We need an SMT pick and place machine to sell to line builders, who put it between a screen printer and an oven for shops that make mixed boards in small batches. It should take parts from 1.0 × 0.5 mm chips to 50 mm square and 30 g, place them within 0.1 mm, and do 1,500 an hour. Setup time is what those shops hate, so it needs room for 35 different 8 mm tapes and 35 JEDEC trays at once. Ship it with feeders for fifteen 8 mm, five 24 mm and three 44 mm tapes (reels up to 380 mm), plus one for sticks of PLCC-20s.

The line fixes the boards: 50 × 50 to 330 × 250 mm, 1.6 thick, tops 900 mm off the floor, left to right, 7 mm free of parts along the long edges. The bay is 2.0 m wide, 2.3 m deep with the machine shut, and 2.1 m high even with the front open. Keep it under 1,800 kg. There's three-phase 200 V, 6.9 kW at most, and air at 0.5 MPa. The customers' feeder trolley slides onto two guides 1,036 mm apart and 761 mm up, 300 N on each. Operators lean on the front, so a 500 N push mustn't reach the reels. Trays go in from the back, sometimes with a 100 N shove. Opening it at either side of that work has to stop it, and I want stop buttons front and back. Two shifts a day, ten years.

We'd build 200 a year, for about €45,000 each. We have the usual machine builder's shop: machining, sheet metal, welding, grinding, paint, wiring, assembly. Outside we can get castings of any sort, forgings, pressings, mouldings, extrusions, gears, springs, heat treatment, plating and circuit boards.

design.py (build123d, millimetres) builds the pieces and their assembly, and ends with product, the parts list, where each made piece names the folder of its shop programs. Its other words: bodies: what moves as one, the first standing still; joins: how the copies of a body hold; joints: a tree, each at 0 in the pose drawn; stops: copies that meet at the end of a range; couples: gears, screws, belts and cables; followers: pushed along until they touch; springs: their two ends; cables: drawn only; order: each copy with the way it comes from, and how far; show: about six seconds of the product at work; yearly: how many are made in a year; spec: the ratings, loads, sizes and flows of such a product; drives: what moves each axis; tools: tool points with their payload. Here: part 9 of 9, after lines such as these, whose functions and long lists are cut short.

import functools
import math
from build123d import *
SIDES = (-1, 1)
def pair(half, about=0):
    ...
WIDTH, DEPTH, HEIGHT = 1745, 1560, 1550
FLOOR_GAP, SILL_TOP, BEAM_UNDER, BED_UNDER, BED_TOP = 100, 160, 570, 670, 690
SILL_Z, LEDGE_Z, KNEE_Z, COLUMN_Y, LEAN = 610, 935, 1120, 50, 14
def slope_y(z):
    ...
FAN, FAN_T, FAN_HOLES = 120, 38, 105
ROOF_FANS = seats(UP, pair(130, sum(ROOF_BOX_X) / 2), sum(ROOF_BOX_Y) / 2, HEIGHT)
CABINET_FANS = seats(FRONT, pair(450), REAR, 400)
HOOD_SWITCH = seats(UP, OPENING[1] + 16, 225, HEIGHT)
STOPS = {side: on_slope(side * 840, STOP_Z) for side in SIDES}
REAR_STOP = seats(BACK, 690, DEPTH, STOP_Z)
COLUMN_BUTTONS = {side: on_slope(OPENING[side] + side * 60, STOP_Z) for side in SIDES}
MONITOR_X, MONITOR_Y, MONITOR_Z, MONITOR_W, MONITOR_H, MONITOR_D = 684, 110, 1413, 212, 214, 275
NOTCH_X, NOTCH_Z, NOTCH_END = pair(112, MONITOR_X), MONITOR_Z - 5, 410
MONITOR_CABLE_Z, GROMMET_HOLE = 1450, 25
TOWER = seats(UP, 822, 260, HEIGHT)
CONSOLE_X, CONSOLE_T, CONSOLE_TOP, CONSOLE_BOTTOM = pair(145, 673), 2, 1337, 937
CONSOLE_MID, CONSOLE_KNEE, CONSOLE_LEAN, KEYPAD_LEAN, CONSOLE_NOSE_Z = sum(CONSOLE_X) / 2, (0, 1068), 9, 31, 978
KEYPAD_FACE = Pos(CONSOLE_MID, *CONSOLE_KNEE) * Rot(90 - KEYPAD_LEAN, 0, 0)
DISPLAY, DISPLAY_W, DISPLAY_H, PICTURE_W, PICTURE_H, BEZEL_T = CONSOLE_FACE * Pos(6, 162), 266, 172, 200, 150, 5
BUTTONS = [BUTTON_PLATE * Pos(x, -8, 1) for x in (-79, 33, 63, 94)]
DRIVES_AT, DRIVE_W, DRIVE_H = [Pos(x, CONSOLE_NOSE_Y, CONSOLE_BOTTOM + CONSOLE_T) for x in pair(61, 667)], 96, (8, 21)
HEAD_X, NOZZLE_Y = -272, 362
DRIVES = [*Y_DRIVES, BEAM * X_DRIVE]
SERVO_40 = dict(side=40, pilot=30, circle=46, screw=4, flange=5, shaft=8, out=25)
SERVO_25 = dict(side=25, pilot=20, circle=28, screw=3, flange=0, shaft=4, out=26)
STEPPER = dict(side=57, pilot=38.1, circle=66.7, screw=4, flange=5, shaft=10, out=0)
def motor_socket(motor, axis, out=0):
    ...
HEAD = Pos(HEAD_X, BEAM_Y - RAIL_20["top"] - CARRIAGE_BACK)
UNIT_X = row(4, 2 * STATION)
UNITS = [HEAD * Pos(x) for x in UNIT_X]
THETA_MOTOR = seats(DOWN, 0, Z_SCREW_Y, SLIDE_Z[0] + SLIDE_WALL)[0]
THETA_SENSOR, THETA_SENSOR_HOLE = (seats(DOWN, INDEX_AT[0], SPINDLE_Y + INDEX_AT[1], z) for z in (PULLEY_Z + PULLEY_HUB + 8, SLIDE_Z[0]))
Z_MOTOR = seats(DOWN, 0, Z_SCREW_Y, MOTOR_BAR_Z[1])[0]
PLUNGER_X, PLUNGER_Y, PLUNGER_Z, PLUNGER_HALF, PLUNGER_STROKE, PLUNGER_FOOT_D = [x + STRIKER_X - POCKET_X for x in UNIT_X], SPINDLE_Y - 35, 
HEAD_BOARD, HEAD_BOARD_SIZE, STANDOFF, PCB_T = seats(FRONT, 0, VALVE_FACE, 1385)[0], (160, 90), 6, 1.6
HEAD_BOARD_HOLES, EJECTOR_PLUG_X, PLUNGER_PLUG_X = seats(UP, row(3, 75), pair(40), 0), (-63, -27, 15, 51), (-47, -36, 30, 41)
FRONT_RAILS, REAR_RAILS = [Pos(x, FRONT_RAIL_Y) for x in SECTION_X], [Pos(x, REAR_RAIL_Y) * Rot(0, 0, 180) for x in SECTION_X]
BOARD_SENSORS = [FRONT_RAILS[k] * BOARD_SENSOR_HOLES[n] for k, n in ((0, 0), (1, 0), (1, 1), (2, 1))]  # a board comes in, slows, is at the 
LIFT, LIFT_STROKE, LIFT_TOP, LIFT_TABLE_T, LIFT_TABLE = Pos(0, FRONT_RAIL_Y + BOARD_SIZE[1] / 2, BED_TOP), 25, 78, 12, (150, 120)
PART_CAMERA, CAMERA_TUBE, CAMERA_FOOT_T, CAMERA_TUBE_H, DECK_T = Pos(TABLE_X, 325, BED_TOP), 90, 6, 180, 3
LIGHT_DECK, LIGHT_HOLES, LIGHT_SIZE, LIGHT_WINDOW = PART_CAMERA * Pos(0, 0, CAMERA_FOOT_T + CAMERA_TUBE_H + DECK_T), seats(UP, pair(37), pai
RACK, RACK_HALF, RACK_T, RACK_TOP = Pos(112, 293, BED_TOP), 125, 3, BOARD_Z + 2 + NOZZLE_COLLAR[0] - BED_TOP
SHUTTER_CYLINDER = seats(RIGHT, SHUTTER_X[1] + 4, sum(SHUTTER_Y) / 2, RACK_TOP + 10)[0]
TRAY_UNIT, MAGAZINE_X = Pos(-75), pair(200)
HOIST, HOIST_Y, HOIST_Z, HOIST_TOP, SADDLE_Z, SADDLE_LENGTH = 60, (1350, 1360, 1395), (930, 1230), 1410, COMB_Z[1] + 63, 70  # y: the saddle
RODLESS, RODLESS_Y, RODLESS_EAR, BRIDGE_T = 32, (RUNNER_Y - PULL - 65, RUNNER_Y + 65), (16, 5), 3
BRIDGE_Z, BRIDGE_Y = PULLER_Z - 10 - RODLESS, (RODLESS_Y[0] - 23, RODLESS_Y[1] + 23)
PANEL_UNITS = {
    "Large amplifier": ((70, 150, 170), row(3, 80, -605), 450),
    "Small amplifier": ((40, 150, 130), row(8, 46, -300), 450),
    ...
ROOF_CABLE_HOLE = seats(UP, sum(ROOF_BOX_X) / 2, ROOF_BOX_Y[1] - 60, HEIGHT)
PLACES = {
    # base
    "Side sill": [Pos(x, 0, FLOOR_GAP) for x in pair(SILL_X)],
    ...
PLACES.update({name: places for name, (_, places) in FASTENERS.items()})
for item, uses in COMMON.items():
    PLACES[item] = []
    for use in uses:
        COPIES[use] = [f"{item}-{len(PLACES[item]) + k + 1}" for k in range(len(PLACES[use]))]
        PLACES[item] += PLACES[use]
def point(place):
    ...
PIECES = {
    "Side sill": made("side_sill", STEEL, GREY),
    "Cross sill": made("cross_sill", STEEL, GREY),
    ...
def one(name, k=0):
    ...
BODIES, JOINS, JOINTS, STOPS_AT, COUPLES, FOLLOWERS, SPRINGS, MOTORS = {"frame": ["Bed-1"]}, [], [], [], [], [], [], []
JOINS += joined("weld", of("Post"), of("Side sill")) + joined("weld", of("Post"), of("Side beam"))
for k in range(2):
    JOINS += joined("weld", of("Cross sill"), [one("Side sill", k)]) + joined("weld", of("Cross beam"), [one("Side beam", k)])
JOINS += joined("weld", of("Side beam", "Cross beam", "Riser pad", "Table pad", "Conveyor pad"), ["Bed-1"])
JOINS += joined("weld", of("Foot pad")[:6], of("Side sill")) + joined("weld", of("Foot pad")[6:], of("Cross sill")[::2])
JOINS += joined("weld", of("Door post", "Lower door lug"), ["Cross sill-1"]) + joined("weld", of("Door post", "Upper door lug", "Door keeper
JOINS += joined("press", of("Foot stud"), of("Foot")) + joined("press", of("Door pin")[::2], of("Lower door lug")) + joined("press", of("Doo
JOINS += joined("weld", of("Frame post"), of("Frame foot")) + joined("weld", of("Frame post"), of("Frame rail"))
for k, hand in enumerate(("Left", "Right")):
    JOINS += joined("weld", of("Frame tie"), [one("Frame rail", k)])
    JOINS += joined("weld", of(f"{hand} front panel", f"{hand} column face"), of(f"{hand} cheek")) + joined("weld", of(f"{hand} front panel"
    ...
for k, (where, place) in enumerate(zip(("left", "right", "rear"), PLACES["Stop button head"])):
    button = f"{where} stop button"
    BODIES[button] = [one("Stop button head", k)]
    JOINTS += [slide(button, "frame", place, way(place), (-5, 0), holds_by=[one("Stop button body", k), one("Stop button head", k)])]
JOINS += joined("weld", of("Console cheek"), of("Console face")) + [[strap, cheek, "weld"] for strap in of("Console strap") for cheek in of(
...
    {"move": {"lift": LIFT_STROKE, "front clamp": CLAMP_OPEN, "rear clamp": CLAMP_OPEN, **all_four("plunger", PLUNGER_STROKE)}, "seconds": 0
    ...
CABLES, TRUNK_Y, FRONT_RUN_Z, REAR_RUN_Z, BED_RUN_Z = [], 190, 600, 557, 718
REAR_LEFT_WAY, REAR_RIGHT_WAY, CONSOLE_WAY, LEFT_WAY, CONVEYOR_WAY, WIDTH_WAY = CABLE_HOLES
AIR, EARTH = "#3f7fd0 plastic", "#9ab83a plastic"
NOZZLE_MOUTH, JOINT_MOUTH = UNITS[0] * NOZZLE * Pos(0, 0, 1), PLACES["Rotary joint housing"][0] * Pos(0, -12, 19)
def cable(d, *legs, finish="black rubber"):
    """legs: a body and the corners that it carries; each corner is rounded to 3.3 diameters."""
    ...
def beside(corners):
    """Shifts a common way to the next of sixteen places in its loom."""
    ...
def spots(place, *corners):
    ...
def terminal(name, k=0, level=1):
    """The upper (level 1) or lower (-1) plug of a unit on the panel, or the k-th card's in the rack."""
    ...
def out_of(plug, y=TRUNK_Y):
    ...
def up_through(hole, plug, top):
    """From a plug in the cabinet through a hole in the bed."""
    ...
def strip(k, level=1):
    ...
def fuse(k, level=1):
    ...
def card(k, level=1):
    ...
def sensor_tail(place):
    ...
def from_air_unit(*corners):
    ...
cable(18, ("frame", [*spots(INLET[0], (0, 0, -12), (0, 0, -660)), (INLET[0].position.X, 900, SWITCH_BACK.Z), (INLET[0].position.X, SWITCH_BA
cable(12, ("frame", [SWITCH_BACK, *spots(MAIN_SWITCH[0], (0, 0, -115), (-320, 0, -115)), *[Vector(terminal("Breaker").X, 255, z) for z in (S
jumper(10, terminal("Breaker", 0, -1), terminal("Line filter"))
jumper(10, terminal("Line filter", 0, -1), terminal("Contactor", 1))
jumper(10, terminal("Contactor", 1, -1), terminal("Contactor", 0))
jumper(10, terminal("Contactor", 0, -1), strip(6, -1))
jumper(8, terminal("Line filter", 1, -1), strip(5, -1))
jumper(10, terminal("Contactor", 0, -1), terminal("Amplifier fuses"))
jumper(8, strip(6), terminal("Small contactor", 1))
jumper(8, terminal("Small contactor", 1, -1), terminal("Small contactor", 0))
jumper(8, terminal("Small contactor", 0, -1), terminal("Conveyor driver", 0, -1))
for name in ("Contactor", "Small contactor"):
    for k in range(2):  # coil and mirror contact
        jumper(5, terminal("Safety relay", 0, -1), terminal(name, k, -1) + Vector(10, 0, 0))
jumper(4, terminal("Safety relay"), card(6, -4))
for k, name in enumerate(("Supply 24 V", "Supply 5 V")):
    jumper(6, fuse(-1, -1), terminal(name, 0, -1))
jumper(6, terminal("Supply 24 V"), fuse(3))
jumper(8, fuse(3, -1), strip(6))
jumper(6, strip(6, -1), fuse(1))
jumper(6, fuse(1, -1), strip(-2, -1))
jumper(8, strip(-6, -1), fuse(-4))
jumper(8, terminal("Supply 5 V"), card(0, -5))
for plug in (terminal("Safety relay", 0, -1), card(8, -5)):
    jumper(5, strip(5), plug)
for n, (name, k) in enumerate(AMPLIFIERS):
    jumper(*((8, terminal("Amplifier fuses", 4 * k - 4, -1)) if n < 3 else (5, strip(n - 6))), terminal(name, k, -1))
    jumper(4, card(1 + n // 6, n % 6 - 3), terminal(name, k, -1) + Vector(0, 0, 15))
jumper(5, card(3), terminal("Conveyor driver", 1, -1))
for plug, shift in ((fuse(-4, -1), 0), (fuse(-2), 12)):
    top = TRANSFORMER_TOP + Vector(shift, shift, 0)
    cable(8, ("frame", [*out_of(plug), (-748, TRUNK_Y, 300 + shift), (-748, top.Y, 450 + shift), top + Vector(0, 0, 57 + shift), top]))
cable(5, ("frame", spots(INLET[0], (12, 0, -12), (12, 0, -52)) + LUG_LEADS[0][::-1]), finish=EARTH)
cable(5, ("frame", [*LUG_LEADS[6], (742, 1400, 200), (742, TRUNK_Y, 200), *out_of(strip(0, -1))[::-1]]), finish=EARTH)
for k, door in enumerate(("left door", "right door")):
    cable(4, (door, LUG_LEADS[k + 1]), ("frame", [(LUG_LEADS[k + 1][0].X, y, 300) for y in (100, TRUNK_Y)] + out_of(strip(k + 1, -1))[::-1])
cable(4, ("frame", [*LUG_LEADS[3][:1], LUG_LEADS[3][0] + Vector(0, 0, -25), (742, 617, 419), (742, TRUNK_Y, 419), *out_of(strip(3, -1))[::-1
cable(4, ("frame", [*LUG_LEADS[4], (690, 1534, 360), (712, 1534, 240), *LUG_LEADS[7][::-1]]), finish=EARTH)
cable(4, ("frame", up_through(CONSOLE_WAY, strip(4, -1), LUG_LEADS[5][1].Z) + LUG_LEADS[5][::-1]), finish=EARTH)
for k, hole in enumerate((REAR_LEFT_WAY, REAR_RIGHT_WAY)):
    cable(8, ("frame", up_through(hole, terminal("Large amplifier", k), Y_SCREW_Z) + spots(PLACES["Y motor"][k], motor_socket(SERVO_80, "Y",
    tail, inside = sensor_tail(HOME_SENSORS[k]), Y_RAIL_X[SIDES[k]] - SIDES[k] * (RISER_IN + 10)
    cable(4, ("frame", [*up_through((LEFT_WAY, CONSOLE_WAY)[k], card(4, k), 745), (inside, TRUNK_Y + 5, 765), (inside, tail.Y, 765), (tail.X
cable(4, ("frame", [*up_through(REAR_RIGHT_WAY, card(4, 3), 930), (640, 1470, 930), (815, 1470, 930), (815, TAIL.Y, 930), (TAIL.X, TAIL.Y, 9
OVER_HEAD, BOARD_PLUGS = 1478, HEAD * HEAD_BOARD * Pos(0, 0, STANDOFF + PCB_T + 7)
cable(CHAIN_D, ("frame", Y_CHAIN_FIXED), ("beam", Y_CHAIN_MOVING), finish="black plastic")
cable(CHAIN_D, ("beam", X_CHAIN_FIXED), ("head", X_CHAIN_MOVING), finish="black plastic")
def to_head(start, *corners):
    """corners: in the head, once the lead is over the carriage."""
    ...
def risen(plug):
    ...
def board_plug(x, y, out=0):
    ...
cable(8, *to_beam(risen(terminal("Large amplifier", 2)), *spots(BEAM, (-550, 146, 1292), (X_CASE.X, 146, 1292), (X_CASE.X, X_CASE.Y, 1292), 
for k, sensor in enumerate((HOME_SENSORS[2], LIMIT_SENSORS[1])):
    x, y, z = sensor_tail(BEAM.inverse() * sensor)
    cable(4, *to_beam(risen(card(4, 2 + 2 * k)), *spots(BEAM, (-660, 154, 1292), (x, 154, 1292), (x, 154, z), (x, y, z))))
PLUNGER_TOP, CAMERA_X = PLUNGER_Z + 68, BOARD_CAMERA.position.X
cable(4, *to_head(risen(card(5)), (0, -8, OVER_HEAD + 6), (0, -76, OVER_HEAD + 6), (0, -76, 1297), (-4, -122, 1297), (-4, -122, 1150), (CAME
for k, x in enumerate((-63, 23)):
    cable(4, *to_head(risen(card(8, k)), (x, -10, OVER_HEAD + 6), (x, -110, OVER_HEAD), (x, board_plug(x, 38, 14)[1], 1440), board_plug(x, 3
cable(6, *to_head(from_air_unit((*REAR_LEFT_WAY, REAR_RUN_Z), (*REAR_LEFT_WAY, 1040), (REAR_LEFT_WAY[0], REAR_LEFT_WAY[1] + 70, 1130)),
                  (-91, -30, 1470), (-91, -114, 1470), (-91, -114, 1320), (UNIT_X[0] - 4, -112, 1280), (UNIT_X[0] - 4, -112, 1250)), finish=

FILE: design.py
for k, x in enumerate(UNIT_X):
    z, plug_x, drop = f"Z {k + 1}", EJECTOR_PLUG_X[k] + 5, x - math.copysign(11, x)
    z_plug, theta_plug = (spots(Pos(x) * place, motor_socket(motor, axis, 20), motor_socket(motor, axis)) for place, motor, axis in ((Z_MOTOR, SERVO_40, "Z"), (THETA_MOTOR, SERVO_25, "theta")))
    cable(5, *to_head(risen(terminal("Small amplifier", k)), (x, -5, OVER_HEAD), (x, z_plug[0].Y, OVER_HEAD), *z_plug))
    # The theta motor's lead and the vacuum tube each hang in a loop that rolls with the slide
    port = spots(PLACES["Rotary joint housing"][k], (0, -30, -20), (0, -30, 19), (0, -13, 19))
    rising = port[0].X - HEAD_X
    cable(4, *to_head(risen(terminal("Small amplifier", 4 + k)), (drop, -8, OVER_HEAD + 6), (drop, -84, OVER_HEAD + 6), (drop, -84, 1250), (drop, -95, 1090)),
          (z, spots(HEAD, (drop, -70, 1090), (drop, -70, theta_plug[1].Z), theta_plug[1])))
    cable(4, ("head", spots(HEAD, (x, -113, 1160), (x, -113, 1145), (rising, -127, 1110), (rising, -127, 1060))), (z, port), finish="#e8e8e0 plastic")
    cable(3, ("head", spots(HEAD, board_plug(plug_x, -38), board_plug(plug_x, -38, 11), (x, -127, 1280), (x, -127, 1245))))
    cable(3, ("head", spots(HEAD, board_plug(plug_x, -28), board_plug(plug_x, -28, 15), (plug_x, -133.6, 1298), (0.75 * (x + 14), -95, 1298), (x + 16, -55, 1298), (x + 14, -17, 1298), (x + 14, -17, 1283.5))))
    plug_x, down, top = PLUNGER_PLUG_X[k] + 1, math.copysign(43, x) + 3 * (-1) ** (k + 1), PLUNGER_X[k]
    cable(3, ("head", spots(HEAD, board_plug(plug_x, -28), board_plug(plug_x, -28, 11), (down, -124, 1280), (down, -124, 1160), (top + 3, -117, 1118), (top + 3, -117, PLUNGER_TOP))))
    cable(4, ("head", spots(HEAD, (4, -112, 1150), (top - 3, -110, 1118), (top - 3, -110, PLUNGER_TOP))), finish=AIR)
    if k:
        cable(4, ("head", spots(HEAD, *[(u, -112, v) for u, v in ((UNIT_X[k - 1] + 4, 1250), (UNIT_X[k - 1] + 4, 1268), (x - 4, 1268), (x - 4, 1250))])), finish=AIR)
cable(4, ("head", spots(HEAD, *[(u, -112, v) for u, v in ((UNIT_X[3] + 4, 1250), (UNIT_X[3] + 4, 1278), (4, 1278), (4, 1150))])), finish=AIR)
cable(3, ("head", spots(HEAD, board_plug(5, -28), board_plug(5, -28, 11), (2, -126, 1150), (CAMERA_X + 5, -119, 1120), (CAMERA_X + 5, -119, PLUNGER_TOP))))


# The conveyor and the part camera
def along_bed(plug, x):
    return up_through(CONVEYOR_WAY, plug, BED_RUN_Z) + beside([(CONVEYOR_WAY[0], 410, BED_RUN_Z), (x, 410, BED_RUN_Z)])


def climb(run, end):
    """Straight up from the end of a run along the bed."""
    return [*run[:-1], Vector(end.X, end.Y, run[-1].Z), end]


for k, motor in enumerate(PLACES["Belt motor"]):
    plug, (astern, tail) = terminal("Conveyor driver", k % 3 - 1), spots(motor, (0, 0, -100), (0, 0, -84))
    below = Vector(astern.X, astern.Y, 835)
    if k >= len(FRONT_RAILS):
        run, hang = along_bed(plug, 220), beside([(220, 660, BED_RUN_Z), (220, astern.Y + 20, 835), (220, astern.Y - 10, 835)])
        cable(4, ("frame", run + hang[:1]), ("rear rails", [hang[1], Vector(hang[2].X, astern.Y - 10, hang[2].Z), below, astern, tail]))
    else:
        cable(4, ("frame", [*(up_through(CONVEYOR_WAY, plug, BED_RUN_Z), along_bed(plug, tail.X), up_through(CONSOLE_WAY, plug, BED_RUN_Z) + [(820, TRUNK_Y, BED_RUN_Z)])[k], below, astern, tail]))
for k, sensor in enumerate(BOARD_SENSORS):
    tail, = spots(sensor, (0, 12, 10))
    cable(3, ("frame", [*climb(along_bed(card(6, k), 0), tail - Vector(0, 12, 27)), tail - Vector(0, 0, 10), tail]))
for k, motor in enumerate(PLACES["Width motor"]):
    astern, *tail = spots(motor, (0, 56, -90), motor_socket(STEPPER, "width", 22), motor_socket(STEPPER, "width"))
    cable(5, ("frame", [*up_through(WIDTH_WAY, terminal("Conveyor driver", k) + Vector(0, 0, 15), BED_RUN_Z + 5), Vector(astern.X, astern.Y, BED_RUN_Z + 5), astern, *tail]))
    tail = sensor_tail(PLACES["Home sensor"][len(DRIVES) + k])
    cable(4, ("frame", [*up_through(WIDTH_WAY, card(4, -1 - k), BED_RUN_Z + 12), (tail.X, WIDTH_WAY[1], BED_RUN_Z + 12), (tail.X, WIDTH_WAY[1], tail.Z), tail]))
for k, (d, finish) in enumerate(((3, "black rubber"), (4, AIR))):  # each cylinder's valve has a lead and an air line
    def feed(n):
        if k:
            return from_air_unit((CONVEYOR_WAY[0], 600, REAR_RUN_Z), (*CONVEYOR_WAY, FRONT_RUN_Z), (*CONVEYOR_WAY, BED_RUN_Z), (CONVEYOR_WAY[0], 410, BED_RUN_Z), (0, 410, BED_RUN_Z))
        return along_bed(card(7, n), 0)

    def on_to(n, x, *corners):
        run = feed(n)
        return [*run[:-1], Vector(x, run[-1].Y, run[-1].Z), *corners]

    port, level = spots(LIFT, (40 * k - 20, -24, BED_RUN_Z - BED_TOP))[0], 868 + 12 * k
    cable(d, ("frame", on_to(0, port.X, port)), finish=finish)
    cable(d, ("frame", climb(feed(1), spots(PLACES["Stopper cylinder"][0], (20 * k - 10, 8, 40))[0])), finish=finish)
    cable(d, ("frame", on_to(3, 70, (70, 360, BED_RUN_Z), (70, 360, level), (28, PLACES["Clamp ram"][0].position.Y, level))), finish=finish)
    cable(d, ("frame", on_to(4, 200, (200, 660, BED_RUN_Z))), ("rear rails", [(200, 760, 835), (200, 730, 835), (80, 710, level), (28, PLACES["Clamp ram"][1].position.Y, level)]), finish=finish)
    port = spots(RACK * SHUTTER_CYLINDER, (7, 0, 30 - 5 * k))[0]
    cable(d, ("frame", on_to(5, 241, (241, 355 + 8 * k, BED_RUN_Z), (241, 355 + 8 * k, port.Z), port)), finish=finish)
cable(5, ("frame", [*up_through(CONVEYOR_WAY, card(5, 2), BED_TOP + 46), *spots(PART_CAMERA, (-70, 0, 46), (-22, 0, 46))]))
cable(3, ("frame", [*up_through(CONVEYOR_WAY, card(7, 2), 850), *spots(LIGHT_DECK, (-60, -38.5, 26), (0, -38.5, 26), (0, -38.5, STANDOFF + PCB_T + 7))]))


# The console, the columns and the roof
def to_console(d, plug, *corners):
    x = min(Vector(corners[0]).X, CONSOLE_MID + 90)
    cable(d, ("frame", [*up_through(CONSOLE_WAY, plug, 950), *beside([(x, 120, 1015)]), (x, 60, 1015), *corners]))


to_console(6, card(0, 4), (DISPLAY.position.X, 30, 1015), *spots(DISPLAY, (0, -120, -16), (0, -PICTURE_H / 2 - 4, -14)))
to_console(5, card(0, 3), *spots(KEYPAD_FACE, (-30, -50, -35), (-30, -50, -CONSOLE_T - 7)))
for k, place in enumerate(DRIVES_AT):
    to_console(5, card(0, k), (place.position.X, 20, 1015), *spots(place, (0, 74, DRIVE_H[1])))
for k, button in enumerate(BUTTONS):
    to_console(3, terminal("Safety relay") if k == 1 else card(7, -1 - k), (button.position.X, 39, 1030), *spots(button, (0, 0, -36), (0, 0, -24)))
for k, (side, hole) in enumerate(zip(SIDES, (LEFT_WAY, CONSOLE_WAY))):
    cable(5, ("frame", [*up_through(hole, terminal("Safety relay"), 1200), *spots(STOPS[side], (0, -60, -70), (0, 0, -70), (0, 0, -45))]))
    cable(3, ("frame", [*up_through(hole, card(6, -1 - k), 1100), *spots(COLUMN_BUTTONS[side], (0, -120, -45), (0, 0, -45), (0, 0, -24))]))
cable(3, ("frame", [*up_through(CONSOLE_WAY, terminal("Safety relay"), 900), *[(530, slope_y(z) + 6, z) for z in (KNEE_Z + 20, 1506)], *spots(HOOD_SWITCH[0], (0, 0, -44), (0, 0, -30))]))
for d, place, depth in ((5, REAR_STOP[0], 45), (3, PLACES["Blind switch"][0], 30)):
    cable(d, ("frame", [*up_through(REAR_RIGHT_WAY, terminal("Safety relay"), place.position.Z), *spots(place, (0, 0, -depth - 35), (0, 0, -depth))]))
cable(5, ("frame", [*up_through(CONSOLE_WAY, card(6, -3), 1250), *spots(TOWER[0], (-10, -55, -200), (0, 0, -70), (0, 0, -14))]))
for k, x in enumerate(pair(4, MONITOR_X)):
    start = up_through(CONSOLE_WAY, fuse(0, -1) if k else card(5, 3), 1380)
    cable(6, ("frame", [*start, (x, NOTCH_END + 28, 1380), (x, NOTCH_END + 28, MONITOR_CABLE_Z), (x, MONITOR_Y + MONITOR_D, MONITOR_CABLE_Z)]))
for k, (roof_fan, cabinet_fan) in enumerate(zip(ROOF_FANS, CABINET_FANS)):
    cable(4, ("frame", [*up_through(REAR_RIGHT_WAY, strip(4), 1000), *spots(ROOF_CABLE_HOLE[0], (5 * k - 2.5, 0, -400), (5 * k - 2.5, 0, 20)), *spots(roof_fan, (0, FAN / 2 + 30, 20), (0, FAN / 2, 20))]))
    cable(4, ("frame", [*out_of(strip(3)), (strip(3).X, TRUNK_Y, REAR_RUN_Z), (cabinet_fan.position.X, 1400, REAR_RUN_Z), *spots(cabinet_fan, (0, FAN / 2 + 60, 20), (0, FAN / 2, 20))]))
cable(4, ("frame", [*from_air_unit()[:4], (card(8).X, TRUNK_Y, REAR_RUN_Z), *out_of(card(8, 3))[::-1]]))
TRAY_PLUGS = spots(PLACES["Tray amplifier"][0], *[(0, y, PANEL_UNITS["Small amplifier"][0][2]) for y in (45, 25, -40)])
for d, source, plug in ((6, strip(5), TRAY_PLUGS[0]), (4, card(2, 2), TRAY_PLUGS[1])):
    cable(d, ("frame", [*up_through(REAR_LEFT_WAY, source, 980), (-500, 1510, 1060), (-500, 1510, plug.Z), (plug.X, 1510, plug.Z), plug]))
cable(7, ("frame", [TRAY_PLUGS[2], (TRAY_PLUGS[2].X, 1510, TRAY_PLUGS[2].Z), *spots(TRAY_UNIT, (0, 1510, HOIST_TOP - 40), (0, HOIST_Y[1] + HOIST, HOIST_TOP - 40))]))
PULLER_PORTS = [spots(TRAY_UNIT, (-TRAY_UNIT.position.X, y, BRIDGE_Z + 12), (RODLESS / 2, y, BRIDGE_Z + 12)) for y in pair(15, WIDTH_WAY[1])]
cable(4, ("frame", [*up_through(WIDTH_WAY, card(8, 1), 780), *PULLER_PORTS[0]]))
cable(6, ("frame", [*from_air_unit((*WIDTH_WAY, REAR_RUN_Z), (*WIDTH_WAY, 780)), *PULLER_PORTS[1]]), finish=AIR)
for k, unit in enumerate(UNITS):  # each theta sensor's lead joins its motor's plug
    tail, plug = spots(unit * THETA_SENSOR[0], (0, 0, -42))[0], spots(unit * THETA_MOTOR, motor_socket(SERVO_25, "theta"))[0] - Vector(0, 0, 5)
    cable(2, (f"Z {k + 1}", [tail, (tail.X, tail.Y, plug.Z), (plug.X, tail.Y + 5, plug.Z), plug]))
DUMP_PLUG = terminal("Small contactor", 0, -1)
cable(4, ("frame", [*from_air_unit()[:4], (DUMP_PLUG.X, TRUNK_Y, REAR_RUN_Z), *out_of(DUMP_PLUG)[::-1]]))

product = {
    "name": "SMT pick and place machine",
    "yearly": 200,
    "pieces": PIECES,

    "bodies": BODIES,
    "joins": JOINS,
    "joints": JOINTS,
    "stops": STOPS_AT,
    "couples": COUPLES,
    "followers": FOLLOWERS,
    "springs": SPRINGS,
    "drives": MOTORS,
    "tools": [{"on": one("Nozzle", k), "at": point(PLACES["Nozzle"][k]), "payload_kg": 0.03} for k in range(len(UNITS))],  # with a large nozzle from the changer, which holds 3 N; those fitted take parts to 2 g
    # 200 V three-phase, 20 A: inlet, main switch, 30 A breaker, line filter, terminal strip with the earth bar.
    # Safety relay: the three stop buttons, the hood switch and the blind switch are in its two channels; the white button resets it through the four contactors' mirror contacts, and its
    #   signal contact goes to an input card. It holds two contactors in series in the 200 V of the servos, and two in series in the 24 V of the conveyor driver and the dump valve.
    # Drive power, 200 V: Y motors (5.7 A) and X motor (4.3 A): one large amplifier each (18 A peak), behind its own three 15 A fuses. Z motors (1.1 A) and theta motors (0.5 A): one small amplifier each (3.5 A peak).
    #   Each motor has one hybrid cable for its phases, earth and encoder, on Z its 24 V brake, which the amplifier's brake output switches, and on theta its home sensor, for the amplifier's home input.
    #   The tray lift's motor (1.5 A), with its brake and home switch, has its amplifier (5 A peak) on the tray unit, on the small amplifiers' fuses.
    # Drive power, 24 V, fused 10 A: the conveyor driver (six belt motors of 1 A, two width steppers of 2 A, each with its encoder in its cable) and the air unit's dump valve.
    # Fuse block: transformer 2 x 12 A, small amplifiers 2 x 10 A, supplies 10 A, monitor 2 A, and four 24 V branches of 4 to 10 A.
    # Earth: the inlet, the earth bar and the rear panel each go to a stud of their own on the frame; doors, hatch, rear panel and right column have studs.
    # 100 V, 20 A from the transformer: the monitor and both supplies.
    # 24 V, 20 A: safety relay, fans, display, tower, cameras and lights; the rack's input/output cards (home, limit, width and board sensors, buttons, pressure switch, valves of lift, stopper,
    #   clamps, shutter and puller, the puller's reed switches); the head board (twelve valves, four vacuum switches, four Z sensors, ring light), on an RS-422 link.
    # 5 V, 30 A: the card rack, and from it keyboard and disk drives; its motion cards command the amplifiers, its vision card reads both cameras.
    # Air, 0.5 MPa from the air unit, whose dump valve empties all lines when it loses its 24 V: the ejectors and plungers on the head, the lift, the stopper, the clamps, the shutter and the puller.
    "cables": CABLES,
    "order": ORDER,
    "show": SHOW,
    "spec": {"size": [WIDTH, 2025, None], "grams": 1600000, "volts": 200, "watts": 6900,
             "flows": [{"of": "air", "bar": 0.8, "in": point(NOZZLE_MOUTH), "out": point(JOINT_MOUTH), "bore": 0.8}]},  # the vacuum that holds a part
}
